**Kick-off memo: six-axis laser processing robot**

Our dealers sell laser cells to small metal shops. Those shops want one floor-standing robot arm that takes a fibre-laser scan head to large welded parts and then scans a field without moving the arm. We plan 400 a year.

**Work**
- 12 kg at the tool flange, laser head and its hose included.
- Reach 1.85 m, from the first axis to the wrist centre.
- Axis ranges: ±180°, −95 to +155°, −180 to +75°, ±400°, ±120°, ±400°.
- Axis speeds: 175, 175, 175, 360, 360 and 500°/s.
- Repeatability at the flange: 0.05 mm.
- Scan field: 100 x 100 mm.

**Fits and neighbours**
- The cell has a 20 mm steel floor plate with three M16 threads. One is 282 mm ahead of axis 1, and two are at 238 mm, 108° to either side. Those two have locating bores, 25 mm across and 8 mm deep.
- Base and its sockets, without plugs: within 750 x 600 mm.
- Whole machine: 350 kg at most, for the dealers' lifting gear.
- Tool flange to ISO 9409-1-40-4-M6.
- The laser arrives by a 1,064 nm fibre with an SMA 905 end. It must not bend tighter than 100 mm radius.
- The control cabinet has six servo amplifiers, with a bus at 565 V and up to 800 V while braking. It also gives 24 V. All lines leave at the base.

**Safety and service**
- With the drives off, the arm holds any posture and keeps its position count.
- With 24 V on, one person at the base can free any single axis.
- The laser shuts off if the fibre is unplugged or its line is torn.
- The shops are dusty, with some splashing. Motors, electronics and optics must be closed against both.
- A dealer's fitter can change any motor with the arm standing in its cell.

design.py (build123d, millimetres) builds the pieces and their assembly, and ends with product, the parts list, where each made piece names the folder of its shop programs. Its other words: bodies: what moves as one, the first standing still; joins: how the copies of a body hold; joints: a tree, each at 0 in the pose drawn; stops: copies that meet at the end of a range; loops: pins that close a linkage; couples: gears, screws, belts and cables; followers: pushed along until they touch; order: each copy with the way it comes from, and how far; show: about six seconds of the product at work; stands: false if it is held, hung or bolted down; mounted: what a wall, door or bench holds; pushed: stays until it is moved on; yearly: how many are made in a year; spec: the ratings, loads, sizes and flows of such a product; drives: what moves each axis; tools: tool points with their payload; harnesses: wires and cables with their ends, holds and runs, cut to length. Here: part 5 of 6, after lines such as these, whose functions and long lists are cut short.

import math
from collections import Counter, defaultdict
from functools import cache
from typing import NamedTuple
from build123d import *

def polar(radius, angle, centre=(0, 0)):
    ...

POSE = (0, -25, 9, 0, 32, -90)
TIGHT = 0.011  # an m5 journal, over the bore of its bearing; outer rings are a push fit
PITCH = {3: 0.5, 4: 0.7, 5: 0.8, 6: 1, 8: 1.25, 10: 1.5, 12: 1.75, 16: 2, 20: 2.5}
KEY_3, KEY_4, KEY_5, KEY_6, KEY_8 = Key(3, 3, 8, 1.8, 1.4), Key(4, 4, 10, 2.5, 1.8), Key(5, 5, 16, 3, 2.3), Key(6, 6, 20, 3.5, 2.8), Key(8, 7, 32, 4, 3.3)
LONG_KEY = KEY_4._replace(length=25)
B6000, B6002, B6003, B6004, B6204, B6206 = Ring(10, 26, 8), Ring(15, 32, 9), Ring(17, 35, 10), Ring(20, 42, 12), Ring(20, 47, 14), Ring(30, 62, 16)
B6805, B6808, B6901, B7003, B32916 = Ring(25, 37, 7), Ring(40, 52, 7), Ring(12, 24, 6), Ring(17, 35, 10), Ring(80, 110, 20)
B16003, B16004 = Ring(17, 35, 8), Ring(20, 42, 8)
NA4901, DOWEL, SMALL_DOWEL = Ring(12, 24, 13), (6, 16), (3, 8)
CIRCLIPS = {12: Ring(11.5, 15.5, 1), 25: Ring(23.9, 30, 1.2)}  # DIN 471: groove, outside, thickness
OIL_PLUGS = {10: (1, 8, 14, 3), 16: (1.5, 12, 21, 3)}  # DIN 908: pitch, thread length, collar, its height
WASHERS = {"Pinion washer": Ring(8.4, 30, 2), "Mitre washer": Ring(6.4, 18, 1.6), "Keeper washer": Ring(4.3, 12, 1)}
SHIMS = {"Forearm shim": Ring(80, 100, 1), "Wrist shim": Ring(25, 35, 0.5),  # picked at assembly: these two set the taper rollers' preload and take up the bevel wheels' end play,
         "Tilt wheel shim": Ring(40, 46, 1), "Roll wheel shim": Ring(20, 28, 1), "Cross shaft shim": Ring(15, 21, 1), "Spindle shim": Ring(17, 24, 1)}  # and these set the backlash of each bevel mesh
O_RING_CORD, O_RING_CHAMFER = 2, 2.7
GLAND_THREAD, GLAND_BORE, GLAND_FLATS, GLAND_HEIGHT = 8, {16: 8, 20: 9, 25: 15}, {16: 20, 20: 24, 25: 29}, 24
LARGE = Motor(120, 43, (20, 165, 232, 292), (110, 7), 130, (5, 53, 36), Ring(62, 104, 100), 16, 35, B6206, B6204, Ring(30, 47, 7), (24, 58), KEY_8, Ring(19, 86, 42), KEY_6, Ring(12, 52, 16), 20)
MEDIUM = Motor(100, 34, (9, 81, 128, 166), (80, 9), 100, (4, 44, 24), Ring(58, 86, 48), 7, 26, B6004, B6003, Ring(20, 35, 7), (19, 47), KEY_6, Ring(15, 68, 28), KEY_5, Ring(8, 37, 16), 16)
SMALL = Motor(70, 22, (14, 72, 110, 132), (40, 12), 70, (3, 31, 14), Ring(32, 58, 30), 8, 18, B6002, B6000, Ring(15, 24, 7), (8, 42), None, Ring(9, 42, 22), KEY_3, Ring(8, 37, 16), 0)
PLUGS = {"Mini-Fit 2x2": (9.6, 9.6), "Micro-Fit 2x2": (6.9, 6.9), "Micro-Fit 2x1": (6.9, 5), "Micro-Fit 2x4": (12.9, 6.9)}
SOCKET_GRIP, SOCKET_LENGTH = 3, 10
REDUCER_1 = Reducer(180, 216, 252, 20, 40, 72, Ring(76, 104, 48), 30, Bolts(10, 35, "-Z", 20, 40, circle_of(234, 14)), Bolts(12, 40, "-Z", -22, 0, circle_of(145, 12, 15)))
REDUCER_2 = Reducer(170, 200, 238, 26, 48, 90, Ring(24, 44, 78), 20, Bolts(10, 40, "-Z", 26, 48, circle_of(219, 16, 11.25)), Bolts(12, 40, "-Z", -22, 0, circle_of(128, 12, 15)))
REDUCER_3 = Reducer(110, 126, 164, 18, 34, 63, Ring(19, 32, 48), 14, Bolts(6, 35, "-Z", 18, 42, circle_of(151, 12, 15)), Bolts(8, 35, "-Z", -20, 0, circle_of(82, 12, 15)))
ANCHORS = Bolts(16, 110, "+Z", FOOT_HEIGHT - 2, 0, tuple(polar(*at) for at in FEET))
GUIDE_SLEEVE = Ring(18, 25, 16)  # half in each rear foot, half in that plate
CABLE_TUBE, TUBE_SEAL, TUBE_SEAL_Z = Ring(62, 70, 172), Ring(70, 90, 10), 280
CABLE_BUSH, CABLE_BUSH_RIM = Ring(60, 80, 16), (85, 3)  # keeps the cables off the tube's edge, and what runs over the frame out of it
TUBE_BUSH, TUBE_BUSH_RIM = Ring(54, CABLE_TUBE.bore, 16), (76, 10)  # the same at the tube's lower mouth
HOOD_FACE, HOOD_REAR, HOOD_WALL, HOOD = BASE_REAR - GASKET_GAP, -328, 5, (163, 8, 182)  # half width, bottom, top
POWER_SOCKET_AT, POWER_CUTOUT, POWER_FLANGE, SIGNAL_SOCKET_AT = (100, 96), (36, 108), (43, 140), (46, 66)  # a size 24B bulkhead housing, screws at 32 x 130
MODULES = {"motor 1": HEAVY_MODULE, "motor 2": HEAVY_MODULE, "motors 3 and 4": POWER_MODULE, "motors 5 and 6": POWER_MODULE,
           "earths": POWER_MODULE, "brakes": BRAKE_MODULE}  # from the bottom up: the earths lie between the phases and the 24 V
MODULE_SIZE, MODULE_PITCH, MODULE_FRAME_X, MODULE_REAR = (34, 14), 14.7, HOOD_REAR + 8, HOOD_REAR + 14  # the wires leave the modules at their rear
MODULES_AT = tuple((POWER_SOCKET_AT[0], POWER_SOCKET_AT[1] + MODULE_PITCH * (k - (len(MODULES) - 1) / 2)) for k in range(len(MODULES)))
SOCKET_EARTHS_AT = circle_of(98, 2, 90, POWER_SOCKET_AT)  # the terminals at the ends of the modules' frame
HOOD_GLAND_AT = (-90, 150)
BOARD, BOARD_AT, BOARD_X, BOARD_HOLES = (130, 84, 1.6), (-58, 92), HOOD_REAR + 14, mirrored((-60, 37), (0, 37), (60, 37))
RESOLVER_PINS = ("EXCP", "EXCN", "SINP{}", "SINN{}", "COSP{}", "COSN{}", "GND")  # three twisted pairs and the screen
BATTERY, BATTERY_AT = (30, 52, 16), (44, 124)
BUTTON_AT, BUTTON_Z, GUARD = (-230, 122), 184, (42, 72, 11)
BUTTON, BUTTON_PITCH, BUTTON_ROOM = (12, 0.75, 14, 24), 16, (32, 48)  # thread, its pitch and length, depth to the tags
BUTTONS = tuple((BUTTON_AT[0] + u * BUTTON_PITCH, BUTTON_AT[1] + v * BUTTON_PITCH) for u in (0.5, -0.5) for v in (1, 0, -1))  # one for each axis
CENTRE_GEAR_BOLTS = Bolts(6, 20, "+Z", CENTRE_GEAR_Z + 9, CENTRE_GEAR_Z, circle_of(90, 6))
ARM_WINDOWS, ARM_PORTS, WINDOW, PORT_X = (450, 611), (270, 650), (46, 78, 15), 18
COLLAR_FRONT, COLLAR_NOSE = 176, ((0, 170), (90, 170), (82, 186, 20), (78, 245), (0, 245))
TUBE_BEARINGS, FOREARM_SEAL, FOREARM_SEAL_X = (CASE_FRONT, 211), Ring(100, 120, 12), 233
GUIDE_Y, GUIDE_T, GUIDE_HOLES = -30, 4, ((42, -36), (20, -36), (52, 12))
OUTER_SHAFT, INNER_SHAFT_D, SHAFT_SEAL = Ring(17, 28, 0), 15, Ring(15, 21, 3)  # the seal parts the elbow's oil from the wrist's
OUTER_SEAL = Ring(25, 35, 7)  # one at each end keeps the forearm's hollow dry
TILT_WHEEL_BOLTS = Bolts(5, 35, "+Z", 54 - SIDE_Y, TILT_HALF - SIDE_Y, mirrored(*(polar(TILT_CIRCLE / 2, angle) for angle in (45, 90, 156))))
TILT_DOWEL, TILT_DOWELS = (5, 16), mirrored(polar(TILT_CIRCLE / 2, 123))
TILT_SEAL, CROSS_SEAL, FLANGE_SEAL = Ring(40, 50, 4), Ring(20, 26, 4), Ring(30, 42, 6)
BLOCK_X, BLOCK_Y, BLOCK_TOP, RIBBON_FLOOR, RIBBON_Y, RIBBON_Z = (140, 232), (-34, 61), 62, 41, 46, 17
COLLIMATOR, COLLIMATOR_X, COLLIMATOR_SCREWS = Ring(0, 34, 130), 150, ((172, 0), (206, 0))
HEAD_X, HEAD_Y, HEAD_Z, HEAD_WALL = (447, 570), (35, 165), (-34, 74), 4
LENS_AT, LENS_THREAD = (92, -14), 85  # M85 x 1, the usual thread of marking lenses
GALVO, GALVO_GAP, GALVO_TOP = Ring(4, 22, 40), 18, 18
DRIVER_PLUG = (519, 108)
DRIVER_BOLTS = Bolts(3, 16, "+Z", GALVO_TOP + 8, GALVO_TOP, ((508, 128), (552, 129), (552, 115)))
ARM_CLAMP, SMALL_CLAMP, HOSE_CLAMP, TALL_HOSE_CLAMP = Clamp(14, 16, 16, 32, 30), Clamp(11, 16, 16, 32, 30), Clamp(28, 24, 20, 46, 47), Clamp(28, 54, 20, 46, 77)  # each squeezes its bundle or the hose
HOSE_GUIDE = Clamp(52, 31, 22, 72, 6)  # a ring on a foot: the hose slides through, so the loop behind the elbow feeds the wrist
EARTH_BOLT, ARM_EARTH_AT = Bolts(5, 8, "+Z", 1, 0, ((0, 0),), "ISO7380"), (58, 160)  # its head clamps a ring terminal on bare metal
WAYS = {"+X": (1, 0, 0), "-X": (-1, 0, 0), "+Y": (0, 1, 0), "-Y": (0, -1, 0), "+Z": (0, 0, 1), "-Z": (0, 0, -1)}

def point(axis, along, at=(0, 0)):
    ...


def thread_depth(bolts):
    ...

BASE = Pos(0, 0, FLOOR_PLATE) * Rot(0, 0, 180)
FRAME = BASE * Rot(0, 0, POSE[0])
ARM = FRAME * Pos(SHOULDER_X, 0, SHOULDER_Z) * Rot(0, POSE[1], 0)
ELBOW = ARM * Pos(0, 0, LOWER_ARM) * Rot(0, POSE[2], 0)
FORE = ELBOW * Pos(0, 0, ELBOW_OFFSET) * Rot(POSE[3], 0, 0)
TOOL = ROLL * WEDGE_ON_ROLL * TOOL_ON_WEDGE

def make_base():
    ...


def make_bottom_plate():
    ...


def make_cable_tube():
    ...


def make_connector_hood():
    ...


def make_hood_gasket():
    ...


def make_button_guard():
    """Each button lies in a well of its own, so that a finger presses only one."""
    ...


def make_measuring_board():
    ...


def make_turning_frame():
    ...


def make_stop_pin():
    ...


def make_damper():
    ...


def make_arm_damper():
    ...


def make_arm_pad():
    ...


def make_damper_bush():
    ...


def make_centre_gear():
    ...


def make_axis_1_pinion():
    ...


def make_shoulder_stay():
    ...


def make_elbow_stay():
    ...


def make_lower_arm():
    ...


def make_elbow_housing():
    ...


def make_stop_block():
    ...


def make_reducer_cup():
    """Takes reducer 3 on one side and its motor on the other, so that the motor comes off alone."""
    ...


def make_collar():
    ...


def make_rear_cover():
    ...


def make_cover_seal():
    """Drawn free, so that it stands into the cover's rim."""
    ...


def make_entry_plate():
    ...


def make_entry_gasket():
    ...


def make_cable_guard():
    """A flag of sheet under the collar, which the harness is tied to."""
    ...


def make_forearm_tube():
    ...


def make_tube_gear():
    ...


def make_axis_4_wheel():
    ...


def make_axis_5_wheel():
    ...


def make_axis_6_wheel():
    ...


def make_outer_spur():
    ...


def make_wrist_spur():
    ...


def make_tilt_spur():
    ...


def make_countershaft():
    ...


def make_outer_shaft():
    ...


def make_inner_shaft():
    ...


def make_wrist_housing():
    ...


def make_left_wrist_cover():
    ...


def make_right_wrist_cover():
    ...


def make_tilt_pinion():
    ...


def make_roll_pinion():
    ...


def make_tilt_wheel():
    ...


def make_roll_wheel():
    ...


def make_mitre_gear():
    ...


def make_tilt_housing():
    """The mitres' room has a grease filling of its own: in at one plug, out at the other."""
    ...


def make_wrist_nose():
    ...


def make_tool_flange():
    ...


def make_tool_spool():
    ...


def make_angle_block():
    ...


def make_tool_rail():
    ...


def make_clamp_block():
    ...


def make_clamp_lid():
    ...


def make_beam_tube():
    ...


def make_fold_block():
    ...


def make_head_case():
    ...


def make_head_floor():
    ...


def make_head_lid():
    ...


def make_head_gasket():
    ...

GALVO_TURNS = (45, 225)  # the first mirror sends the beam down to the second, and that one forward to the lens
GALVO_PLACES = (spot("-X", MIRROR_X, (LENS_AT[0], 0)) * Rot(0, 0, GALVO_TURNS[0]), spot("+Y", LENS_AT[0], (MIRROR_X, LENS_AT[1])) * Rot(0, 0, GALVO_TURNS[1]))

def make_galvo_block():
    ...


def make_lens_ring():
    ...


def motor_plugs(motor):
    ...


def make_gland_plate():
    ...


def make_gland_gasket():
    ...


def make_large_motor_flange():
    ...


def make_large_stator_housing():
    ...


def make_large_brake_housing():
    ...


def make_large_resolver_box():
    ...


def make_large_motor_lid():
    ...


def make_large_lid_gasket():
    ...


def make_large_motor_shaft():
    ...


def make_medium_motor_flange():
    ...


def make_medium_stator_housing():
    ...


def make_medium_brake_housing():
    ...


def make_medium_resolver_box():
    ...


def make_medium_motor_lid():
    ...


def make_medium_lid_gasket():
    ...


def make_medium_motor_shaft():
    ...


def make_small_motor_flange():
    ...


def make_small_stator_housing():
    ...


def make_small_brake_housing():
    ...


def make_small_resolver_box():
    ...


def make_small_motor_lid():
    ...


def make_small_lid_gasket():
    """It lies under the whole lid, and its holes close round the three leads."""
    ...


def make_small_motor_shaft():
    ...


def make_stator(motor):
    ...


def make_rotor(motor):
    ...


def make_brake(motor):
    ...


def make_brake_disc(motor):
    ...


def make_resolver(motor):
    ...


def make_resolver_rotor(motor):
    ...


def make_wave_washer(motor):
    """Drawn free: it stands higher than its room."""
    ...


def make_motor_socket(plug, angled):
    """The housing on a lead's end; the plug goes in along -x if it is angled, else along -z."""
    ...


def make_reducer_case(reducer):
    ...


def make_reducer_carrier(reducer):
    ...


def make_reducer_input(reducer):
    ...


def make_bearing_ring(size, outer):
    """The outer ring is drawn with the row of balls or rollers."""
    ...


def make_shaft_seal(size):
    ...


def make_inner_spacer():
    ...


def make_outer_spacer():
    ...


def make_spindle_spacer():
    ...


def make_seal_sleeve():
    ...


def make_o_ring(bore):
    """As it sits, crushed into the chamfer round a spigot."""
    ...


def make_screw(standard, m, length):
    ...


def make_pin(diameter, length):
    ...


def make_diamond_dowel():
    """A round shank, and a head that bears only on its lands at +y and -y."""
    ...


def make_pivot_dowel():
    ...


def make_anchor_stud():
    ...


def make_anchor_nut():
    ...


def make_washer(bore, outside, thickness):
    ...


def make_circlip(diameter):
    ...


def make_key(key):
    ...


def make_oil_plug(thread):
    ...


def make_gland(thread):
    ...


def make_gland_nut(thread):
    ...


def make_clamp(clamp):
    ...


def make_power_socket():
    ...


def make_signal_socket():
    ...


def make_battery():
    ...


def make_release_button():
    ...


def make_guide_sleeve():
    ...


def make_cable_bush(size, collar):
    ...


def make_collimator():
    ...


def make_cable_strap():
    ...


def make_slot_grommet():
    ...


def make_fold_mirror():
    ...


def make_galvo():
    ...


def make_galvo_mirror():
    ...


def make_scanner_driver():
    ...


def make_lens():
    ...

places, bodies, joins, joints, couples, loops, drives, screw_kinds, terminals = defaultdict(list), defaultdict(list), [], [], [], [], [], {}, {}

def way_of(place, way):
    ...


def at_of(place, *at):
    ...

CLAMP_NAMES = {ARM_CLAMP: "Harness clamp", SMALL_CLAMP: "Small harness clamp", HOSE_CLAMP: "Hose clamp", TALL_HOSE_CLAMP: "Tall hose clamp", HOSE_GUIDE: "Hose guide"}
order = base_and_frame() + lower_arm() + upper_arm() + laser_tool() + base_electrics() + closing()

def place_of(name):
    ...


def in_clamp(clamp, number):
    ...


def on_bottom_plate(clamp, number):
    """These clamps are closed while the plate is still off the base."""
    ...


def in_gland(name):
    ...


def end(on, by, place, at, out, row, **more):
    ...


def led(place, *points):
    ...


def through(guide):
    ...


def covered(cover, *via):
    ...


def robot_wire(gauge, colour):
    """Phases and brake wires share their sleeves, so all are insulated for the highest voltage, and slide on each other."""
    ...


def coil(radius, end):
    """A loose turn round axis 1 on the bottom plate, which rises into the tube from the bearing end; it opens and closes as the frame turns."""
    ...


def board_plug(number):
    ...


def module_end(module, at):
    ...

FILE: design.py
def motor_contacts(axis):
    """Where a motor's U, V, W and earth pass the power socket."""
    if axis < 3:
        return [f"motor {axis}.{k}" for k in range(1, 5)]
    module, first = ("motors 3 and 4" if axis < 5 else "motors 5 and 6"), 1 if axis % 2 else 4
    return [*(f"{module}.{first + k}" for k in range(3)), f"earths.{axis - 2}"]


def arm_harness():
    ends = {name: module_end(module, at) for (name, module), at in zip(MODULES.items(), MODULES_AT)}
    for link, at in zip(("frame", "base"), SOCKET_EARTHS_AT):
        ends[f"terminal {link}"] = end("Power socket-1", "ferrule", BASE, (MODULE_REAR, *at), "+X", "+Y")
    wires = []
    for axis, at in enumerate(BUTTONS, 1):  # tags: 1 closed at rest, 2 common, 3 closed when pressed
        ends[f"button {axis}"] = end(f"Brake release button-{axis}", "solder", BASE, (*at, BUTTON_Z - BUTTON[3]), "-Z", "+Y", pitch=3)
        supply = {1: "brakes.13", 4: "brakes.14"}.get(axis, f"button {axis - 1}.3")
        wires += [[f"RUN{axis}", f"brakes.{2 * axis - 1}", f"button {axis}.1", robot_wire("0.5 mm2", "red"), 0.75], ["RELEASE", supply, f"button {axis}.3", robot_wire("0.5 mm2", "orange"), 2],
                  [f"BRAKE+{axis}", f"button {axis}.2", f"brake {axis}.1", robot_wire("0.5 mm2", "red"), 0.75], [f"BRAKE-{axis}", f"brakes.{2 * axis}", f"brake {axis}.2", robot_wire("0.5 mm2", "blue"), 0.75]]
    for link, contact, gauge in (("elbow", "earths.5", "0.75 mm2"), ("lower arm", "earths.6", "0.75 mm2"), ("frame", "terminal frame.1", "1.5 mm2"), ("base", "terminal base.1", "4 mm2")):
        ends[f"earth {link}"] = end(terminals[link], "ring M5", place_of(terminals[link]), (0, 0, -EARTH_BOLT.seat), "+X", "+Z", fitted_in_place=True)
        wires.append(["PE", contact, f"earth {link}.1", robot_wire(gauge, "green-yellow"), 0])
    cables, kinds = [], [(LARGE, "AWG16", 7.5)] * 2 + [(MEDIUM, "0.5 mm2", 3)] + [(SMALL, "0.5 mm2", 1.3)] * 3
    for axis, (motor, gauge, amps) in enumerate(kinds, 1):
        for unit, plug in motor_plugs(motor).items():
            socket = terminals[f"{unit} {axis}"]
            mouth = ((SOCKET_LENGTH, 0, PLUGS[plug][1] / 2 + 1), "+X", "+Y") if motor.gland else ((0, 0, SOCKET_GRIP + SOCKET_LENGTH), "+Z", "+X")
            ends[f"{unit} {axis}"] = end(socket, plug, place_of(socket), *mouth, fitted_in_place=True, keyed="a numbered sleeve on each lead")
        ends[f"J{axis}"] = board_plug(axis)
        for k, (net, colour) in enumerate((("U", "brown"), ("V", "black"), ("W", "grey"), ("PE", "green-yellow")), 1):
            wires.append([f"{net}{axis}", motor_contacts(axis)[k - 1], f"stator {axis}.{k}", robot_wire(gauge, colour), amps * (k < 4)])
        cores = [[net.format(axis), str(k), str(k), colour, 0.03] for k, (net, colour) in enumerate(zip(RESOLVER_PINS, ("white", "brown", "green", "yellow", "grey", "pink", "black")), 1)]
        cables.append({"kind": "3x2x0.14 screened robot cable", "d": 5, "from": f"J{axis}", "to": f"resolver {axis}", "cores": cores})
    holds = {"arm floor": on_bottom_plate(ARM_CLAMP, 7), "arm dome": in_clamp(ARM_CLAMP, 1), "shoulder": in_clamp(ARM_CLAMP, 2), "arm low": in_clamp(ARM_CLAMP, 4),
             "arm high": in_clamp(ARM_CLAMP, 5), "elbow": in_clamp(ARM_CLAMP, 6), "motors floor": on_bottom_plate(SMALL_CLAMP, 2), "motors dome": in_clamp(SMALL_CLAMP, 1),
             "motors fork": {"at": at_of(FRAME, -22, 190, 385), "along": way_of(FRAME, (0, 0.5, 0.87))},
             "guard": {"tie": "Cable guard-1", "at": at_of(ELBOW, COLLAR_FRONT + 53, GUIDE_Y - 8.5, -36), "along": way_of(ELBOW, "-Z")},
             "entry 3": in_gland("Gland M16-2"), "entry wrist": in_gland("Gland M25-1"),
             "base fork": {"at": at_of(BASE, -245, POWER_SOCKET_AT[0], 70), "along": way_of(BASE, "+X")},
             "wrist fork": {"at": at_of(ELBOW, -128, 20, 35), "along": way_of(ELBOW, "+Z")},
             "gland 1": in_gland("Gland M20-1"), "gland 2": in_gland("Gland M20-2"), "gland 3": in_gland("Gland M16-1")}
    tails = ((105, 103, 76), (105, 103, 76), (82, 79, 51), (170, 155, 180), (75, 65, 95), (150, 140, 160))
    runs = [*([name, length, "base fork"] for name, length in zip((*MODULES, "terminal frame"), (80, 80, 80, 85, 95, 105, 115))), *(["base fork", 125, f"button {axis}"] for axis in range(1, 7)),
            covered("braid", "base fork", 190, "arm floor"), covered("braid", "base fork", 200, "motors floor"),
            ["terminal base", 330, "earth base"], ["arm dome", 75, "earth frame"], ["arm low", 85, "earth lower arm"], ["entry wrist", 95, "earth elbow"],
            *([f"J{axis}", length, "motors floor" if axis < 3 else "arm floor"] for axis, length in enumerate((365, 360, 245, 235, 230, 225), 1)),
            covered("grey sleeve", "motors floor", 1120, *coil(145, -120), *led(FRAME, (-3, 12, 260), (-10, 20, 310), (-20, 45, 328)), "motors dome", 140, "motors fork"),
            covered("grey sleeve", "motors fork", 280, *led(FRAME, (-90, 165, 470), (-128, 135, 540)), "gland 1"),
            covered("grey sleeve", "motors fork", 135, "gland 2"),
            covered("sleeve", "arm floor", 900, *coil(95, -40), *led(FRAME, (-13, 0, 260), (-14, -18, 310), (-14, -45, 328)), "arm dome", 185, "shoulder",
                    460, *led(FRAME, (105, -330, 350)), *led(ARM, (5, -320, 0)), "arm low",
                    625, *led(ARM, (PORT_X, -230, 272), (PORT_X, -200, 360), (PORT_X, -195, 560), (PORT_X, -215, 650)), "arm high",
                    440, *led(ARM, (15, -290, 900)), *led(ELBOW, (110, -300, 62)), "elbow"),
            covered("grey sleeve", "elbow", 210, *led(ELBOW, (200, -85, 55)), "guard"),
            covered("grey sleeve", "guard", 150, *led(ELBOW, (195, -25, -78)), "entry 3", 340, *led(ELBOW, (10, 30, -68), (-60, 70, -60), (-108, 105, -25)), "gland 3"),
            covered("grey sleeve", "guard", 185, *led(ELBOW, (205, 5, -82)), "entry wrist", 315, *led(ELBOW, (0, 5, -70), (-70, 5, -55)), "wrist fork"),
            *([f"gland {axis}" if axis < 4 else "wrist fork", length, f"{unit} {axis}"] for axis in range(1, 7) for unit, length in zip(("stator", "brake", "resolver"), tails[axis - 1]))]
    return {"name": "Arm harness", "after": "Button guard-1", "ends": ends, "holds": holds, "runs": runs, "wires": wires, "cables": cables}

def process_hose():
    driver, flat = (*DRIVER_PLUG, DRIVER_BOLTS.seat + 6), {"along": way_of(TOOL, "+X"), "row": way_of(TOOL, "+Z")}
    desk = {"by": "open", "at": at_of(BASE, HOOD_REAR - GLAND_HEIGHT - 30, *HOOD_GLAND_AT), "out": way_of(BASE, "+X"), "fitted_in_place": True}
    ends = {"desk": desk, "collimator": end("Collimator-1", "SMA", TOOL, (COLLIMATOR_X - 4, 0, 0), "-X", "+Y"),  # SMA 905, high-power; it passes the hood's gland
            "interlock": end("Collimator-1", "solder", TOOL, (COLLIMATOR_X - 4, 0, 8.5), "-X", "+Y", pitch=2.5),
            "driver": end("Scanner driver-1", "Micro-Fit 2x7", TOOL, driver, "-Y", "+X", fitted_in_place=True)}
    holds = {"hood": {**in_gland("Gland M25-2"), "after": "@hood"}, "floor": on_bottom_plate(ARM_CLAMP, 8), "shoulder": in_clamp(ARM_CLAMP, 3),
             "arm low": in_clamp(TALL_HOSE_CLAMP, 1), "arm high": in_clamp(TALL_HOSE_CLAMP, 2), "tool": in_clamp(HOSE_CLAMP, 1),
             **{name: {"at": at_of(TOOL, x, RIBBON_Y, RIBBON_Z), **flat} for name, x in (("block", BLOCK_X[0] - 10), ("head", HEAD_X[0] + 16))}}
    # The hose follows the wrist's whole range, but bends tighter than is good for the fibre near the ends of axis 6
    runs = [covered("sleeve", "desk", 46, "hood", 335, "floor", 1120, *coil(120, -80), *led(FRAME, (13, -8, 270), (22, -70, 324), (28, -125, 308)), "shoulder",
                    540, *led(FRAME, (60, -345, 340)), *led(ARM, (-35, -350, 20)), "arm low"),
            {"via": ["arm low", 348, "arm high",
                     2300, *led(ARM, (-209, -275, 732), (-328, -255, 967)), *led(ELBOW, (-300, -245, 120), (-130, -240, 150)), *through("Hose guide-2"),
                     *led(FORE, (330, -190, -30), (420, -40, -80)), *through("Hose guide-1"),
                     *led(FORE, (715, 80, -60), (771, 108, 0), (839, 108, 12), (906, 90, 10)), "tool"], "cover": "conduit 21"},
            covered("conduit 4", "tool", 98, "collimator"), covered("twisted", "tool", 115, "interlock"), ["tool", 97, "block"], covered("bonded", "block", 333, "head"), ["head", 84, "driver"]]
    supply = (("+15V", "red"), ("0V", "brown"), ("-15V", "violet"), ("0V", "brown"))
    wires = [[net, f"desk.{k}", f"driver.{k}", f"0.75 mm2 silicone {colour}", 1.2] for k, (net, colour) in enumerate(supply, 1)]
    wires += [[net, f"desk.{14 + k}", f"interlock.{k}", "AWG26 PTFE yellow", 0.02] for k, net in enumerate(("INTERLOCK+", "INTERLOCK-"), 1)]
    cables = [{"kind": "2x0.25 screened robot cable, brown", "from": "desk", "to": "driver",
               "cores": [[pair + sign, str(2 * k + n), str(2 * k + n), colour, 0.03] for n, (sign, colour) in enumerate((("+", "white"), ("-", "brown")), 5)]}
              for k, pair in enumerate(("CLOCK", "SYNC", "X", "Y", "STATUS"))]
    return {"name": "Process hose", "after": "Button guard-1", "ends": ends, "holds": holds, "runs": runs, "wires": wires,
            "cables": [{"kind": "fibre", "d": 3, "from": "desk", "to": "collimator"}, *cables]}


def short_leads():
    link = (("+24V", "red", 0.2), ("GND", "blue", 0.2), ("TXP", "white", 0.03), ("TXN", "brown", 0.03), ("RXP", "green", 0.03), ("RXN", "yellow", 0.03))
    return [{"name": "Signal link", "after": "Battery-1", "runs": [{"via": ["socket", 90, "J7"], "cover": "twisted"}],
             "ends": {"socket": end("Signal socket-1", "solder", BASE, (HOOD_REAR + 14, *SIGNAL_SOCKET_AT), "+X", "+Y", pitch=2.5), "J7": board_plug(7)},
             "wires": [[net, f"socket.{k}", f"J7.{k}", f"AWG24 {colour}", amps] for k, (net, colour, amps) in enumerate(link, 1)]},
            {"name": "Battery lead", "after": "Battery-1", "runs": [["battery", 70, "J8"]],
             "ends": {"battery": end("Battery-1", "lead", BASE, (BOARD_X + BATTERY[2], *BATTERY_AT), "+X", "+Y", pitch=2.5), "J8": board_plug(8)},
             "wires": [["VBAT", "battery.1", "J8.1", "AWG24 red", 0.02], ["GND", "battery.2", "J8.2", "AWG24 black", 0.02]]}]


def galvo_lead(number, x, length, *way):
    nets = (("COIL+", "red", 1.5), ("COIL-", "black", 1.5), ("SENSOR+", "orange", 0.02), ("SENSOR-", "blue", 0.02), ("POSITION A", "white", 0.01), ("POSITION B", "green", 0.01))
    side = -90 - GALVO_TURNS[number - 1]
    return {"name": f"Galvanometer lead {number}", "after": "Scanner driver-1", "runs": [{"via": ["motor", length, *led(TOOL, *way), "driver"], "cover": "twisted"}],
            "ends": {"motor": end(f"Galvanometer-{number}", "lead", TOOL * GALVO_PLACES[number - 1], (*polar(GALVO.outside / 2, side), GALVO_GAP + GALVO.width - 5),
                                  (*polar(1, side), 0), "+Z", pitch=1),
                     "driver": end("Scanner driver-1", "JST PH 6", TOOL, (x, 150.5, DRIVER_BOLTS.seat + 12), "+Z", "+X", keyed="the leads reach only their own sockets")},
            "wires": [[net, f"motor.{k}", f"driver.{k}", f"AWG26 {colour}", amps] for k, (net, colour, amps) in enumerate(nets, 1)]}


harnesses = [arm_harness(), process_hose(), *short_leads(), galvo_lead(1, 518, 112, (496, 115, 58)), galvo_lead(2, 538, 100, (561, 144, 18), (556, 146, 55))]


# ================================================================ what each piece is
PAINT, BLACK, SILVER, STEEL = "#d6d6d4 paint", "black paint", "aluminium", "steel"
IRON, CAST_ALLOY, ALLOY, PROFILE, SHEET_ALLOY = "ductile iron", "aluminium A356", "aluminium 6061-T6", "aluminium 6063-T6", "aluminium 5052-H32"
GEAR_STEEL, SHAFT_STEEL, SHEET = "case-hardening steel 16MnCr5", "alloy steel 42CrMo4", "mild steel S235"
MOTOR_SIZES = ("Large", "Medium", "Small")
MADE = [
    (IRON, PAINT, ("Base", "Turning frame", "Lower arm", "Forearm tube")),
    (CAST_ALLOY, PAINT, ("Elbow housing", "Collar", "Rear cover", "Wrist housing")),
    (CAST_ALLOY, BLACK, ("Connector hood",)),
    (ALLOY, PAINT, ("Left wrist cover", "Right wrist cover", "Reducer cup", "Stop block", *(f"{size} motor flange" for size in MOTOR_SIZES))),
    (PROFILE, PAINT, [f"{size} {piece}" for size in MOTOR_SIZES for piece in ("stator housing", "brake housing", "resolver box")]),
    (SHEET_ALLOY, PAINT, ("Gland plate", *(f"{size} motor lid" for size in MOTOR_SIZES))),
    (SHEET, PAINT, ("Bottom plate", "Entry plate", "Cable guard", "Shoulder stay")),
    (SHEET, BLACK, ("Elbow stay",)),
    (SHAFT_STEEL, STEEL, ("Centre gear", "Axis 1 pinion")),
    (GEAR_STEEL, STEEL, ("Tube gear", "Countershaft", "Axis 4 wheel", "Axis 5 wheel", "Axis 6 wheel", "Outer spur", "Wrist spur", "Tilt spur",
                         "Tilt pinion", "Roll pinion", "Tilt wheel", "Roll wheel", "Mitre gear", "Small motor shaft")),
    (SHAFT_STEEL, STEEL, ("Large motor shaft", "Medium motor shaft", "Outer shaft", "Inner shaft", "Tool flange", "Seal sleeve")),
    ("steel C45", STEEL, ("Cable tube", "Inner spacer", "Outer spacer", "Spindle spacer")),
    ("steel C45", "blackened steel", ("Tilt housing", "Wrist nose")),
    ("steel C45", "zinc steel", ("Stop pin", "Damper bush")),
    (ALLOY, SILVER, ("Tool spool", "Angle block", "Tool rail", "Clamp block", "Clamp lid", "Beam tube", "Fold block", "Galvo block", "Head floor")),
    (PROFILE, BLACK, ("Head case",)),
    (ALLOY, BLACK, ("Head lid", "Lens ring")),
    ("rubber NBR", "black rubber", ("Damper", "Arm pad", "Hood gasket", "Entry gasket", "Head gasket", "Gland gasket", *(f"{size} lid gasket" for size in MOTOR_SIZES))),
    ("rubber NBR", "light grey rubber", ("Arm damper",)),
    ("acetal (POM)", "black plastic", ("Button guard",)),
    ("FR4", "green", ("Measuring board",)),
]
pieces = {name: {"folder": name.lower().replace(" ", "_"), "material": material, "finish": finish} for material, finish, names in MADE for name in names}


def bought(name, what, material, finish, grams, **more):
    pieces[name] = {"bought": what, "material": material, "finish": finish, "grams": grams, **more}


def thread(male, diameter, pitch, start, end):
    return {"male": male, "d": diameter, "pitch": pitch, "from": tuple(start), "to": tuple(end)}


def threads_of(bolts):
    end = bolts.face - thread_depth(bolts) * sum(WAYS[bolts.way])
    return [thread(False, bolts.m, PITCH[bolts.m], point(bolts.way, bolts.face, at), point(bolts.way, end, at)) for at in bolts.points]


HIGH_TENSILE = {TILT_WHEEL_BOLTS[:2], *(bolts[:2] for size in (REDUCER_1, REDUCER_2, REDUCER_3) for bolts in (size.case_bolts, size.carrier_bolts))}  # the others are class 8.8
for name, bolts in screw_kinds.items():  # all zinc-flake coated
    pieces[name] = {"bought": f"{bolts.standard} M{bolts.m}x{bolts.length}" + " 12.9" * (bolts[:2] in HIGH_TENSILE), "finish": "zinc steel"}
pieces.update({"Dowel": {"bought": "ISO2338 {}x{}".format(*DOWEL)}, "Small dowel": {"bought": "ISO2338 {}x{}".format(*SMALL_DOWEL)},
               "Anchor stud": {"bought": f"ROD M16x{ANCHORS.length}"}, "Anchor washer": {"bought": "ISO7089 M16"}, "Anchor nut": {"bought": "ISO4032 M16"}})

for axis, (size, what, grams) in enumerate(((REDUCER_1, "hollow cycloidal reducer on taper rollers, 36.75 to 1, 980 N m, tilting moment 4400 N m", (7500, 10400, 1600)),
                                            (REDUCER_2, "cycloidal reducer, size 160N, 156 to 1, 1600 N m", (7300, 14100, 700)),
                                            (REDUCER_3, "cycloidal reducer, size 42N, 141 to 1, 412 N m", (2200, 3900, 200))), 1):
    what += ", with its main bearings and oil seal"
    bought(f"Reducer {axis} case", what, "steel", "blackened steel", grams[0])
    bought(f"Reducer {axis} carrier", what, "steel", STEEL, grams[1], threads=threads_of(size.carrier_bolts))
    bought(f"Reducer {axis} input", what, "steel", STEEL, grams[2], threads=threads_of(CENTRE_GEAR_BOLTS) if axis == 1 else [])

seals = {"Cable tube seal": TUBE_SEAL, "Forearm seal": FOREARM_SEAL, "Tilt seal": TILT_SEAL, "Cross shaft seal": CROSS_SEAL, "Flange seal": FLANGE_SEAL, "Inner shaft seal": SHAFT_SEAL, "Outer shaft seal": OUTER_SEAL}
for size, motor, rating, brake, grams in (("Large", LARGE, "2 kW, 9.5 N m, 30 N m peak, 7.5 A, 5000 rpm at most", "12 N m, 24 V 18 W", (4300, 1550, 1400, 160, 160, 50)),
                                          ("Medium", MEDIUM, "1.2 kW, 3.5 N m, 10 N m peak, 3 A", "4 N m, 24 V 12 W", (1200, 730, 560, 90, 80, 30)),
                                          ("Small", SMALL, "0.4 kW, 1.3 N m, 3.8 N m peak, 1.3 A", "1.5 N m, 24 V 7 W", (480, 125, 170, 30, 80, 30))):
    what = f"frameless servo motor {motor.stator.outside} x {motor.stator.width} with a keyway in its back, {rating}"
    bought(f"{size} stator", what, "laminated steel, copper", "copper", grams[0])
    bought(f"{size} rotor", what, "steel with neodymium magnets", "nickel", grams[1])
    bought(f"{size} brake", f"spring-applied brake {brake}", "steel", "zinc steel", grams[2])
    bought(f"{size} brake disc", f"spring-applied brake {brake}", "steel", "blackened steel", grams[3])
    bought(f"{size} resolver", f"frameless resolver {motor.resolver.outside} mm, for the {size.lower()} motor", "laminated steel, copper", "nickel", grams[4])
    bought(f"{size} resolver rotor", pieces[f"{size} resolver"]["bought"], "laminated steel, copper", "copper", grams[5])
    seals[f"{size} motor seal"] = motor.seal
    bought(f"{size} wave washer", f"wave spring washer for a {motor.rear.outside} mm bearing", "spring steel", "blackened steel", round(motor.rear.outside / 58, 1), flexible=True)
    for plug in motor_plugs(motor).values():
        bought(f"{'Angled' if motor.gland else 'Straight'} socket {plug}", f"{plug} housing with crimp pins, {'angled' if motor.gland else 'straight'}, 600 V", "PA66", "black plastic", 2)
for bore in (SMALL.spigot[0], MEDIUM.spigot[0], LARGE.spigot[0], CABLE_TUBE.outside, REDUCER_1.pilot, REDUCER_2.pilot, REDUCER_3.pilot):
    bought(f"O-ring {bore}", f"O-ring {bore} x {O_RING_CORD}, FKM", "rubber FKM", "black rubber", bore // 40)
for name, size in seals.items():
    bought(name, "rotary shaft seal {} x {} x {}, FKM".format(*size), "rubber FKM", "black rubber", round((size.outside ** 2 - size.bore ** 2) * size.width / 600))

SEALED = "sealed (2RS), greased-for-life ball"  # the open ones run in oil or in the mitres' grease
for number, size, kind, grams in ((6000, B6000, SEALED, 19), (6002, B6002, SEALED, 30), (6003, B6003, SEALED, 39), (6004, B6004, SEALED, 69), (6204, B6204, SEALED, 106), (6206, B6206, SEALED, 199),
                                  (6805, B6805, SEALED, 22), (6808, B6808, "ball", 33), (6901, B6901, "ball", 11), (16003, B16003, "ball", 32), (16004, B16004, "ball", 50),
                                  ("NA4901", NA4901, "needle roller", 26), (7003, B7003, "angular contact ball", 40), (32916, B32916, "taper roller", 560)):
    for ring, share in (("outer", 0.65), ("inner", 0.35)):
        bought(f"Bearing {number} {ring} ring", f"{kind} bearing {number}, " + "{} x {} x {}".format(*size), "bearing steel", STEEL, round(grams * share))

for size in (KEY_3, KEY_4, LONG_KEY, KEY_5, KEY_6, KEY_8):
    bought(f"Key {size.width}x{size.length}", "parallel key DIN6885 A {} x {} x {}".format(*size), "steel C45", STEEL, round(math.prod(size[:3]) * 0.0073, 1))
for diameter, size in CIRCLIPS.items():
    bought(f"Circlip {diameter}", f"shaft circlip DIN 471 {diameter} x {size.width}", "spring steel", "blackened steel", round(diameter ** 2 / 300, 1), flexible=True)
for name, size, finish in (("Oil plug M10", 10, "zinc steel"), ("Oil plug M16", 16, "zinc steel"), ("Black plug", 16, "blackened steel")):
    pitch, length = OIL_PLUGS[size][:2]
    bought(name, f"screw plug DIN908 M{size}x{pitch}", "steel", finish, size * length // 10, threads=[thread(True, size, pitch, (0, 0, 0), (0, 0, -length))])
for size in GLAND_BORE:
    bought(f"Gland M{size}", f"cable gland M{size} x 1.5, IP68", "PA6", "light grey plastic", size - 8, threads=[thread(True, size, 1.5, (0, 0, 0), (0, 0, -GLAND_THREAD))])
    bought(f"Gland nut M{size}", f"gland lock nut M{size} x 1.5", "PA6", "light grey plastic", 2, threads=[thread(False, size, 1.5, (0, 0, 0), (0, 0, 5))])
for size, name in CLAMP_NAMES.items():
    bought(name, f"two-part {'guide ring' if size is HOSE_GUIDE else 'block clamp'}, bore {size.bore} mm, centre height {size.height}", "PP", "black plastic", size.height)
for name, size in (WASHERS | SHIMS).items():
    bought(name, ("shim ring" if name in SHIMS else "large washer") + " {} x {} x {}".format(*size), "steel", STEEL, round((size.outside ** 2 - size.bore ** 2) * size.width / 162, 1))
bought("Tilt dowel", "hardened dowel ISO 8734, {} m6 x {}".format(*TILT_DOWEL), "steel", STEEL, 2.5)
bought("Diamond dowel", "hardened locating pin with a diamond head, {} p6 x {}".format(*DOWEL), "steel", STEEL, 2.5)
bought("Pivot dowel", "hardened dowel with M6 pulling thread, 12 x 60", "steel", STEEL, 50)
bought("Guide sleeve", "hardened locating sleeve {} x {} x {}".format(*GUIDE_SLEEVE), "steel", STEEL, 30)
bought("Cable bush", "conduit end bush with a rounded mouth, for an 80 mm bore", "PA6", "black plastic", 40)
bought("Tube bush", "conduit end bush with a rounded mouth, for a 62 mm bore", "PA6", "black plastic", 30)
bought("Cover seal", "self-adhesive sealing strip of closed-cell EPDM sponge, 5 x 5, cut to 1.5 m", "foam", "grey rubber", 6)
bought("Slot grommet", "split sealing grommet for flat cable, for an 11 x 52 slot in a 4 mm wall", "rubber EPDM", "black rubber", 3)
crimp_modules = (f"{count} x {sum(module.rows)} contacts {module.volts} V {module.amps} A" for module, count in Counter(MODULES.values()).items())
bought("Power socket", "heavy-duty modular bulkhead connector, size 24B, frame with two earth terminals and six crimp modules: " + ", ".join(crimp_modules), "aluminium", "dark grey paint", 320)
bought("Signal socket", "M23 flange socket, 12 pins", "brass", "nickel", 45)
bought("Battery", "lithium battery pack 7.2 V 2.6 Ah, primary cells, with fuse and lead", "PVC", "blue plastic", 45)
bought("Brake release button", "sealed panel push button 12 mm, momentary changeover, 24 V 3 A", "stainless steel", "blackened steel", 8, threads=[thread(True, *BUTTON[:2], (0, 0, 0), (0, 0, -BUTTON[2]))])
bought("Collimator", "collimator for a detachable process fibre, SMA 905 socket with interlock contact, 1064 nm, 34 mm, 7 mm beam", "aluminium, glass", SILVER, 320)
bought("Cable strap", "hook-and-loop cable strap, 16 mm", "nylon webbing", "black plastic", 3, flexible=True)
bought("Fold mirror", "45 degree mirror in a 25 mm cartridge, 1064 nm", "aluminium, glass", SILVER, 55)
for name, finish, grams in (("Galvanometer", BLACK, 90), ("Scan mirror", "chrome", 5)):
    bought(name, "galvanometer scanner motor with mirror, 8.5 mm aperture, 15 V", "steel", finish, grams)
bought("Scanner driver", "two-axis galvanometer servo driver on an aluminium heat spreader, XY2-100, 15 V 2 A", "aluminium, FR4", "green", 80)
bought("Lens", "f-theta lens 160 mm, 1064 nm, M85 x 1", "aluminium, glass", BLACK, 380, threads=[thread(True, LENS_THREAD, 1, (0, 0, 17), (0, 0, 9))])


def copies(piece, shape):
    return [place * shape for place in places[piece]]


def pose(*angles):
    return {f"axis {k + 1}": angle - POSE[k] for k, angle in enumerate(angles)}


if __name__ == "__main__":
    assembly = Compound(children=[
        places["Base"][0] * make_base(),  # Base-1
        places["Reducer 1 case"][0] * make_reducer_case(REDUCER_1),  # Reducer 1 case-1
        places["Reducer 1 carrier"][0] * make_reducer_carrier(REDUCER_1),  # Reducer 1 carrier-1
        places["Reducer 1 input"][0] * make_reducer_input(REDUCER_1),  # Reducer 1 input-1
        places["Centre gear"][0] * make_centre_gear(),  # Centre gear-1
        places["O-ring 216"][0] * make_o_ring(216),  # O-ring 216-1
        places["Turning frame"][0] * make_turning_frame(),  # Turning frame-1
        places["Cable tube seal"][0] * make_shaft_seal(TUBE_SEAL),  # Cable tube seal-1
        places["Stop pin"][0] * make_stop_pin(),  # Stop pin-1
        places["Pivot dowel"][0] * make_pivot_dowel(),  # Pivot dowel-1
        places["Cable tube"][0] * make_cable_tube(),  # Cable tube-1
        places["O-ring 70"][0] * make_o_ring(70),  # O-ring 70-1
        places["Cable bush"][0] * make_cable_bush(CABLE_BUSH, CABLE_BUSH_RIM),  # Cable bush-1
        places["Tube bush"][0] * make_cable_bush(TUBE_BUSH, TUBE_BUSH_RIM),  # Tube bush-1
        *copies("Damper", make_damper()),  # Damper
        *copies("Damper bush", make_damper_bush()),  # Damper bush
        *copies("Harness clamp", make_clamp(ARM_CLAMP)),  # Harness clamp
        *copies("Small harness clamp", make_clamp(SMALL_CLAMP)),  # Small harness clamp
        places["Shoulder stay"][0] * make_shoulder_stay(),  # Shoulder stay-1
        places["O-ring 200"][0] * make_o_ring(200),  # O-ring 200-1
        places["Reducer 2 case"][0] * make_reducer_case(REDUCER_2),  # Reducer 2 case-1
        places["Reducer 2 carrier"][0] * make_reducer_carrier(REDUCER_2),  # Reducer 2 carrier-1
        places["Reducer 2 input"][0] * make_reducer_input(REDUCER_2),  # Reducer 2 input-1
        places["Axis 1 pinion"][0] * make_axis_1_pinion(),  # Axis 1 pinion-1
        places["Pinion washer"][0] * make_washer(*WASHERS["Pinion washer"]),  # Pinion washer-1
        *copies("Large motor shaft", make_large_motor_shaft()),  # Large motor shaft
        *copies("Large motor flange", make_large_motor_flange()),  # Large motor flange
        *copies("Large motor seal", make_shaft_seal(LARGE.seal)),  # Large motor seal
        *copies("Bearing 6206 outer ring", make_bearing_ring(B6206, outer=True)),  # Bearing 6206 outer ring
        *copies("Bearing 6206 inner ring", make_bearing_ring(B6206, outer=False)),  # Bearing 6206 inner ring
        *copies("Large rotor", make_rotor(LARGE)),  # Large rotor
        *copies("Large stator housing", make_large_stator_housing()),  # Large stator housing
        *copies("Large stator", make_stator(LARGE)),  # Large stator
        *copies("Bearing 6204 outer ring", make_bearing_ring(B6204, outer=True)),  # Bearing 6204 outer ring
        *copies("Bearing 6204 inner ring", make_bearing_ring(B6204, outer=False)),  # Bearing 6204 inner ring
        *copies("Large wave washer", make_wave_washer(LARGE)),  # Large wave washer
        *copies("Key 6x20", make_key(KEY_6)),  # Key 6x20
        *copies("Large brake housing", make_large_brake_housing()),  # Large brake housing
        *copies("Large brake", make_brake(LARGE)),  # Large brake
        *copies("Large brake disc", make_brake_disc(LARGE)),  # Large brake disc
        *copies("Large resolver box", make_large_resolver_box()),  # Large resolver box
        *copies("Large resolver", make_resolver(LARGE)),  # Large resolver
        *copies("Large resolver rotor", make_resolver_rotor(LARGE)),  # Large resolver rotor
        *copies("Key 8x32", make_key(KEY_8)),  # Key 8x32
        *copies("Angled socket Mini-Fit 2x2", make_motor_socket("Mini-Fit 2x2", angled=True)),  # Angled socket Mini-Fit 2x2
        *copies("Angled socket Micro-Fit 2x1", make_motor_socket("Micro-Fit 2x1", angled=True)),  # Angled socket Micro-Fit 2x1
        *copies("Angled socket Micro-Fit 2x4", make_motor_socket("Micro-Fit 2x4", angled=True)),  # Angled socket Micro-Fit 2x4
        *copies("O-ring 110", make_o_ring(110)),  # O-ring 110
        *copies("Gland M20", make_gland(20)),  # Gland M20
        *copies("Gland nut M20", make_gland_nut(20)),  # Gland nut M20
        *copies("Gland plate", make_gland_plate()),  # Gland plate
        *copies("Gland gasket", make_gland_gasket()),  # Gland gasket
        *copies("Black plug", make_oil_plug(16)),  # Black plug
        *copies("Oil plug M10", make_oil_plug(10)),  # Oil plug M10
        *copies("Oil plug M16", make_oil_plug(16)),  # Oil plug M16
        places["Lower arm"][0] * make_lower_arm(),  # Lower arm-1
        *copies("Arm damper", make_arm_damper()),  # Arm damper
        places["Arm pad"][0] * make_arm_pad(),  # Arm pad-1
        *copies("Tall hose clamp", make_clamp(TALL_HOSE_CLAMP)),  # Tall hose clamp
        places["Collar"][0] * make_collar(),  # Collar-1
        *copies("Bearing 32916 outer ring", make_bearing_ring(B32916, outer=True)),  # Bearing 32916 outer ring
        *copies("Bearing 32916 inner ring", make_bearing_ring(B32916, outer=False)),  # Bearing 32916 inner ring
        places["Forearm seal"][0] * make_shaft_seal(FOREARM_SEAL),  # Forearm seal-1
        places["Forearm tube"][0] * make_forearm_tube(),  # Forearm tube-1
        *copies("Bearing 6901 outer ring", make_bearing_ring(B6901, outer=True)),  # Bearing 6901 outer ring
        *copies("Bearing 6901 inner ring", make_bearing_ring(B6901, outer=False)),  # Bearing 6901 inner ring
        places["Forearm shim"][0] * make_washer(*SHIMS["Forearm shim"]),  # Forearm shim-1
        places["Tube gear"][0] * make_tube_gear(),  # Tube gear-1
        *copies("Bearing 6805 outer ring", make_bearing_ring(B6805, outer=True)),  # Bearing 6805 outer ring
        *copies("Bearing 6805 inner ring", make_bearing_ring(B6805, outer=False)),  # Bearing 6805 inner ring
        places["Outer shaft"][0] * make_outer_shaft(),  # Outer shaft-1
        *copies("Outer shaft seal", make_shaft_seal(OUTER_SEAL)),  # Outer shaft seal
        *copies("Key 4x10", make_key(KEY_4)),  # Key 4x10
        places["Axis 5 wheel"][0] * make_axis_5_wheel(),  # Axis 5 wheel-1
        *copies("Circlip 25", make_circlip(25)),  # Circlip 25
        places["Outer spur"][0] * make_outer_spur(),  # Outer spur-1
        places["Inner shaft"][0] * make_inner_shaft(),  # Inner shaft-1
        places["Inner shaft seal"][0] * make_shaft_seal(SHAFT_SEAL),  # Inner shaft seal-1
        places["Axis 6 wheel"][0] * make_axis_6_wheel(),  # Axis 6 wheel-1
        *copies("Wrist spur", make_wrist_spur()),  # Wrist spur
        places["Countershaft"][0] * make_countershaft(),  # Countershaft-1
        places["Axis 4 wheel"][0] * make_axis_4_wheel(),  # Axis 4 wheel-1
        *copies("Key 4x25", make_key(LONG_KEY)),  # Key 4x25
        places["Elbow housing"][0] * make_elbow_housing(),  # Elbow housing-1
        *copies("Dowel", make_pin(*DOWEL)),  # Dowel
        *copies("Diamond dowel", make_diamond_dowel()),  # Diamond dowel
        places["Small dowel"][0] * make_pin(*SMALL_DOWEL),  # Small dowel-1
        places["Reducer cup"][0] * make_reducer_cup(),  # Reducer cup-1
        places["O-ring 126"][0] * make_o_ring(126),  # O-ring 126-1
        places["Reducer 3 case"][0] * make_reducer_case(REDUCER_3),  # Reducer 3 case-1
        places["Reducer 3 carrier"][0] * make_reducer_carrier(REDUCER_3),  # Reducer 3 carrier-1
        places["Reducer 3 input"][0] * make_reducer_input(REDUCER_3),  # Reducer 3 input-1
        places["Medium motor shaft"][0] * make_medium_motor_shaft(),  # Medium motor shaft-1
        places["Medium motor flange"][0] * make_medium_motor_flange(),  # Medium motor flange-1
        places["Medium motor seal"][0] * make_shaft_seal(MEDIUM.seal),  # Medium motor seal-1
        places["Bearing 6004 outer ring"][0] * make_bearing_ring(B6004, outer=True),  # Bearing 6004 outer ring-1
        places["Bearing 6004 inner ring"][0] * make_bearing_ring(B6004, outer=False),  # Bearing 6004 inner ring-1
        places["Medium rotor"][0] * make_rotor(MEDIUM),  # Medium rotor-1
        places["Medium stator housing"][0] * make_medium_stator_housing(),  # Medium stator housing-1
        places["Medium stator"][0] * make_stator(MEDIUM),  # Medium stator-1
        places["Bearing 6003 outer ring"][0] * make_bearing_ring(B6003, outer=True),  # Bearing 6003 outer ring-1
        places["Bearing 6003 inner ring"][0] * make_bearing_ring(B6003, outer=False),  # Bearing 6003 inner ring-1
        places["Medium wave washer"][0] * make_wave_washer(MEDIUM),  # Medium wave washer-1
        places["Key 5x16"][0] * make_key(KEY_5),  # Key 5x16-1
        places["Medium brake housing"][0] * make_medium_brake_housing(),  # Medium brake housing-1
        places["Medium brake"][0] * make_brake(MEDIUM),  # Medium brake-1
        places["Medium brake disc"][0] * make_brake_disc(MEDIUM),  # Medium brake disc-1
        places["Medium resolver box"][0] * make_medium_resolver_box(),  # Medium resolver box-1
        places["Medium resolver"][0] * make_resolver(MEDIUM),  # Medium resolver-1
        places["Medium resolver rotor"][0] * make_resolver_rotor(MEDIUM),  # Medium resolver rotor-1
        places["Angled socket Micro-Fit 2x2"][0] * make_motor_socket("Micro-Fit 2x2", angled=True),  # Angled socket Micro-Fit 2x2-1
        places["O-ring 80"][0] * make_o_ring(80),  # O-ring 80-1
        *copies("Gland M16", make_gland(16)),  # Gland M16
        *copies("Small motor shaft", make_small_motor_shaft()),  # Small motor shaft
        *copies("Small motor flange", make_small_motor_flange()),  # Small motor flange
        *copies("Small motor seal", make_shaft_seal(SMALL.seal)),  # Small motor seal
        *copies("Bearing 6002 outer ring", make_bearing_ring(B6002, outer=True)),  # Bearing 6002 outer ring
        *copies("Bearing 6002 inner ring", make_bearing_ring(B6002, outer=False)),  # Bearing 6002 inner ring
        *copies("Small rotor", make_rotor(SMALL)),  # Small rotor
        *copies("Small stator housing", make_small_stator_housing()),  # Small stator housing
        *copies("Small stator", make_stator(SMALL)),  # Small stator
        *copies("Bearing 6000 outer ring", make_bearing_ring(B6000, outer=True)),  # Bearing 6000 outer ring
        *copies("Bearing 6000 inner ring", make_bearing_ring(B6000, outer=False)),  # Bearing 6000 inner ring
        *copies("Small wave washer", make_wave_washer(SMALL)),  # Small wave washer
        *copies("Key 3x8", make_key(KEY_3)),  # Key 3x8
        *copies("Small brake housing", make_small_brake_housing()),  # Small brake housing
        *copies("Small brake", make_brake(SMALL)),  # Small brake
        *copies("Small brake disc", make_brake_disc(SMALL)),  # Small brake disc
        *copies("Small resolver box", make_small_resolver_box()),  # Small resolver box
        *copies("Small resolver", make_resolver(SMALL)),  # Small resolver
        *copies("Small resolver rotor", make_resolver_rotor(SMALL)),  # Small resolver rotor
        *copies("Small lid gasket", make_small_lid_gasket()),  # Small lid gasket
        *copies("Small motor lid", make_small_motor_lid()),  # Small motor lid
        *copies("Straight socket Micro-Fit 2x2", make_motor_socket("Micro-Fit 2x2", angled=False)),  # Straight socket Micro-Fit 2x2
        *copies("Straight socket Micro-Fit 2x1", make_motor_socket("Micro-Fit 2x1", angled=False)),  # Straight socket Micro-Fit 2x1
        *copies("Straight socket Micro-Fit 2x4", make_motor_socket("Micro-Fit 2x4", angled=False)),  # Straight socket Micro-Fit 2x4
        *copies("O-ring 40", make_o_ring(40)),  # O-ring 40
        places["Entry plate"][0] * make_entry_plate(),  # Entry plate-1
        places["Entry gasket"][0] * make_entry_gasket(),  # Entry gasket-1
        places["Stop block"][0] * make_stop_block(),  # Stop block-1
        places["Gland nut M16"][0] * make_gland_nut(16),  # Gland nut M16-1
        *copies("Gland M25", make_gland(25)),  # Gland M25
        places["Gland nut M25"][0] * make_gland_nut(25),  # Gland nut M25-1
        *copies("Hose guide", make_clamp(HOSE_GUIDE)),  # Hose guide
        places["Cable guard"][0] * make_cable_guard(),  # Cable guard-1
        places["Elbow stay"][0] * make_elbow_stay(),  # Elbow stay-1
        places["Wrist housing"][0] * make_wrist_housing(),  # Wrist housing-1
        places["Tilt pinion"][0] * make_tilt_pinion(),  # Tilt pinion-1
        *copies("Inner spacer", make_inner_spacer()),  # Inner spacer
        *copies("Outer spacer", make_outer_spacer()),  # Outer spacer

        places["Roll pinion"][0] * make_roll_pinion(),  # Roll pinion-1
        *copies("Keeper washer", make_washer(*WASHERS["Keeper washer"])),  # Keeper washer
        places["Tilt spur"][0] * make_tilt_spur(),  # Tilt spur-1
        *copies("Bearing NA4901 outer ring", make_bearing_ring(NA4901, outer=True)),  # Bearing NA4901 outer ring
        *copies("Bearing NA4901 inner ring", make_bearing_ring(NA4901, outer=False)),  # Bearing NA4901 inner ring
        *copies("Circlip 12", make_circlip(12)),  # Circlip 12
        places["Tilt housing"][0] * make_tilt_housing(),  # Tilt housing-1
        places["Bearing 16004 outer ring"][0] * make_bearing_ring(B16004, outer=True),  # Bearing 16004 outer ring-1
        places["Bearing 16004 inner ring"][0] * make_bearing_ring(B16004, outer=False),  # Bearing 16004 inner ring-1
        places["Roll wheel"][0] * make_roll_wheel(),  # Roll wheel-1
        places["Seal sleeve"][0] * make_seal_sleeve(),  # Seal sleeve-1
        places["Tilt seal"][0] * make_shaft_seal(TILT_SEAL),  # Tilt seal-1
        places["Cross shaft seal"][0] * make_shaft_seal(CROSS_SEAL),  # Cross shaft seal-1
        *copies("Mitre gear", make_mitre_gear()),  # Mitre gear
        *copies("Mitre washer", make_washer(*WASHERS["Mitre washer"])),  # Mitre washer
        places["Tilt wheel"][0] * make_tilt_wheel(),  # Tilt wheel-1
        *copies("Tilt dowel", make_pin(TILT_DOWEL[0] + TIGHT, TILT_DOWEL[1])),  # Tilt dowel
        places["Bearing 6808 outer ring"][0] * make_bearing_ring(B6808, outer=True),  # Bearing 6808 outer ring-1
        places["Bearing 6808 inner ring"][0] * make_bearing_ring(B6808, outer=False),  # Bearing 6808 inner ring-1
        places["Wrist nose"][0] * make_wrist_nose(),  # Wrist nose-1
        *copies("Bearing 7003 outer ring", make_bearing_ring(B7003, outer=True)),  # Bearing 7003 outer ring
        *copies("Bearing 7003 inner ring", make_bearing_ring(B7003, outer=False)),  # Bearing 7003 inner ring
        places["Flange seal"][0] * make_shaft_seal(FLANGE_SEAL),  # Flange seal-1
        places["Tool flange"][0] * make_tool_flange(),  # Tool flange-1
        places["Spindle spacer"][0] * make_spindle_spacer(),  # Spindle spacer-1
        places["Spindle shim"][0] * make_washer(*SHIMS["Spindle shim"]),  # Spindle shim-1
        places["Tilt wheel shim"][0] * make_washer(*SHIMS["Tilt wheel shim"]),  # Tilt wheel shim-1
        places["Roll wheel shim"][0] * make_washer(*SHIMS["Roll wheel shim"]),  # Roll wheel shim-1
        places["Cross shaft shim"][0] * make_washer(*SHIMS["Cross shaft shim"]),  # Cross shaft shim-1
        *copies("Bearing 16003 outer ring", make_bearing_ring(B16003, outer=True)),  # Bearing 16003 outer ring
        *copies("Bearing 16003 inner ring", make_bearing_ring(B16003, outer=False)),  # Bearing 16003 inner ring
        *copies("Wrist shim", make_washer(*SHIMS["Wrist shim"])),  # Wrist shim
        places["Left wrist cover"][0] * make_left_wrist_cover(),  # Left wrist cover-1
        places["Right wrist cover"][0] * make_right_wrist_cover(),  # Right wrist cover-1
        places["Galvo block"][0] * make_galvo_block(),  # Galvo block-1
        *copies("Galvanometer", make_galvo()),  # Galvanometer
        *copies("Scan mirror", make_galvo_mirror()),  # Scan mirror
        places["Scanner driver"][0] * make_scanner_driver(),  # Scanner driver-1
        places["Head floor"][0] * make_head_floor(),  # Head floor-1
        places["Tool spool"][0] * make_tool_spool(),  # Tool spool-1
        places["Angle block"][0] * make_angle_block(),  # Angle block-1
        places["Hose clamp"][0] * make_clamp(HOSE_CLAMP),  # Hose clamp-1
        places["Tool rail"][0] * make_tool_rail(),  # Tool rail-1
        places["Clamp block"][0] * make_clamp_block(),  # Clamp block-1
        places["Collimator"][0] * make_collimator(),  # Collimator-1
        places["Beam tube"][0] * make_beam_tube(),  # Beam tube-1
        places["Fold block"][0] * make_fold_block(),  # Fold block-1
        places["Fold mirror"][0] * make_fold_mirror(),  # Fold mirror-1
        places["Head case"][0] * make_head_case(),  # Head case-1
        places["Slot grommet"][0] * make_slot_grommet(),  # Slot grommet-1
        places["Lens ring"][0] * make_lens_ring(),  # Lens ring-1
        places["Lens"][0] * make_lens(),  # Lens-1
        places["Connector hood"][0] * make_connector_hood(),  # Connector hood-1
        places["Hood gasket"][0] * make_hood_gasket(),  # Hood gasket-1
        places["Power socket"][0] * make_power_socket(),  # Power socket-1
        places["Signal socket"][0] * make_signal_socket(),  # Signal socket-1
        places["Measuring board"][0] * make_measuring_board(),  # Measuring board-1
        places["Battery"][0] * make_battery(),  # Battery-1
        places["Bottom plate"][0] * make_bottom_plate(),  # Bottom plate-1
        *copies("Brake release button", make_release_button()),  # Brake release button
        places["Button guard"][0] * make_button_guard(),  # Button guard-1
        *copies("Large motor lid", make_large_motor_lid()),  # Large motor lid
        places["Medium motor lid"][0] * make_medium_motor_lid(),  # Medium motor lid-1
        *copies("Large lid gasket", make_large_lid_gasket()),  # Large lid gasket
        places["Medium lid gasket"][0] * make_medium_lid_gasket(),  # Medium lid gasket-1
        places["Rear cover"][0] * make_rear_cover(),  # Rear cover-1
        places["Cover seal"][0] * make_cover_seal(),  # Cover seal-1
        places["Cable strap"][0] * make_cable_strap(),  # Cable strap-1
        places["Clamp lid"][0] * make_clamp_lid(),  # Clamp lid-1
        places["Head lid"][0] * make_head_lid(),  # Head lid-1
        places["Head gasket"][0] * make_head_gasket(),  # Head gasket-1
        *copies("Guide sleeve", make_guide_sleeve()),  # Guide sleeve
        *copies("Anchor stud", make_anchor_stud()),  # Anchor stud
        *copies("Anchor washer", make_washer(17, 30, 3)),  # Anchor washer
        *copies("Anchor nut", make_anchor_nut()),  # Anchor nut
        *copies("Set screw M5x6", make_screw("ISO4026", 5, 6)),  # Set screw M5x6
        *copies("Set screw M6x16", make_screw("ISO4026", 6, 16)),  # Set screw M6x16
        *copies("Screw M3x8", make_screw("ISO4762", 3, 8)),  # Screw M3x8
        *copies("Screw M3x16", make_screw("ISO4762", 3, 16)),  # Screw M3x16
        *copies("Screw M3x30", make_screw("ISO4762", 3, 30)),  # Screw M3x30
        *copies("Screw M3x70", make_screw("ISO4762", 3, 70)),  # Screw M3x70
        *copies("Screw M4x12", make_screw("ISO4762", 4, 12)),  # Screw M4x12
        *copies("Screw M4x16", make_screw("ISO4762", 4, 16)),  # Screw M4x16
        *copies("Screw M4x35", make_screw("ISO4762", 4, 35)),  # Screw M4x35
        *copies("Screw M4x65", make_screw("ISO4762", 4, 65)),  # Screw M4x65
        *copies("Screw M5x12", make_screw("ISO4762", 5, 12)),  # Screw M5x12
        *copies("Screw M5x16", make_screw("ISO4762", 5, 16)),  # Screw M5x16
        *copies("Screw M5x22", make_screw("ISO4762", 5, 22)),  # Screw M5x22
        *copies("Screw M5x25", make_screw("ISO4762", 5, 25)),  # Screw M5x25
        *copies("Screw M5x35", make_screw("ISO4762", 5, 35)),  # Screw M5x35
        *copies("Screw M5x55", make_screw("ISO4762", 5, 55)),  # Screw M5x55
        *copies("Screw M5x85", make_screw("ISO4762", 5, 85)),  # Screw M5x85
        *copies("Screw M6x16", make_screw("ISO4762", 6, 16)),  # Screw M6x16
        *copies("Screw M6x20", make_screw("ISO4762", 6, 20)),  # Screw M6x20
        *copies("Screw M6x25", make_screw("ISO4762", 6, 25)),  # Screw M6x25
        *copies("Screw M6x30", make_screw("ISO4762", 6, 30)),  # Screw M6x30
        *copies("Screw M6x35", make_screw("ISO4762", 6, 35)),  # Screw M6x35
        *copies("Screw M8x25", make_screw("ISO4762", 8, 25)),  # Screw M8x25
        *copies("Screw M8x30", make_screw("ISO4762", 8, 30)),  # Screw M8x30
        *copies("Screw M8x35", make_screw("ISO4762", 8, 35)),  # Screw M8x35
        *copies("Screw M8x50", make_screw("ISO4762", 8, 50)),  # Screw M8x50
        places["Screw M10x12"][0] * make_screw("ISO4762", 10, 12),  # Screw M10x12-1
        *copies("Screw M10x30", make_screw("ISO4762", 10, 30)),  # Screw M10x30
        *copies("Screw M10x35", make_screw("ISO4762", 10, 35)),  # Screw M10x35
        *copies("Screw M10x40", make_screw("ISO4762", 10, 40)),  # Screw M10x40
        *copies("Screw M12x40", make_screw("ISO4762", 12, 40)),  # Screw M12x40
        *copies("Button screw M4x8", make_screw("ISO7380", 4, 8)),  # Button screw M4x8
        *copies("Button screw M4x12", make_screw("ISO7380", 4, 12)),  # Button screw M4x12
        *copies("Button screw M5x8", make_screw("ISO7380", 5, 8)),  # Button screw M5x8
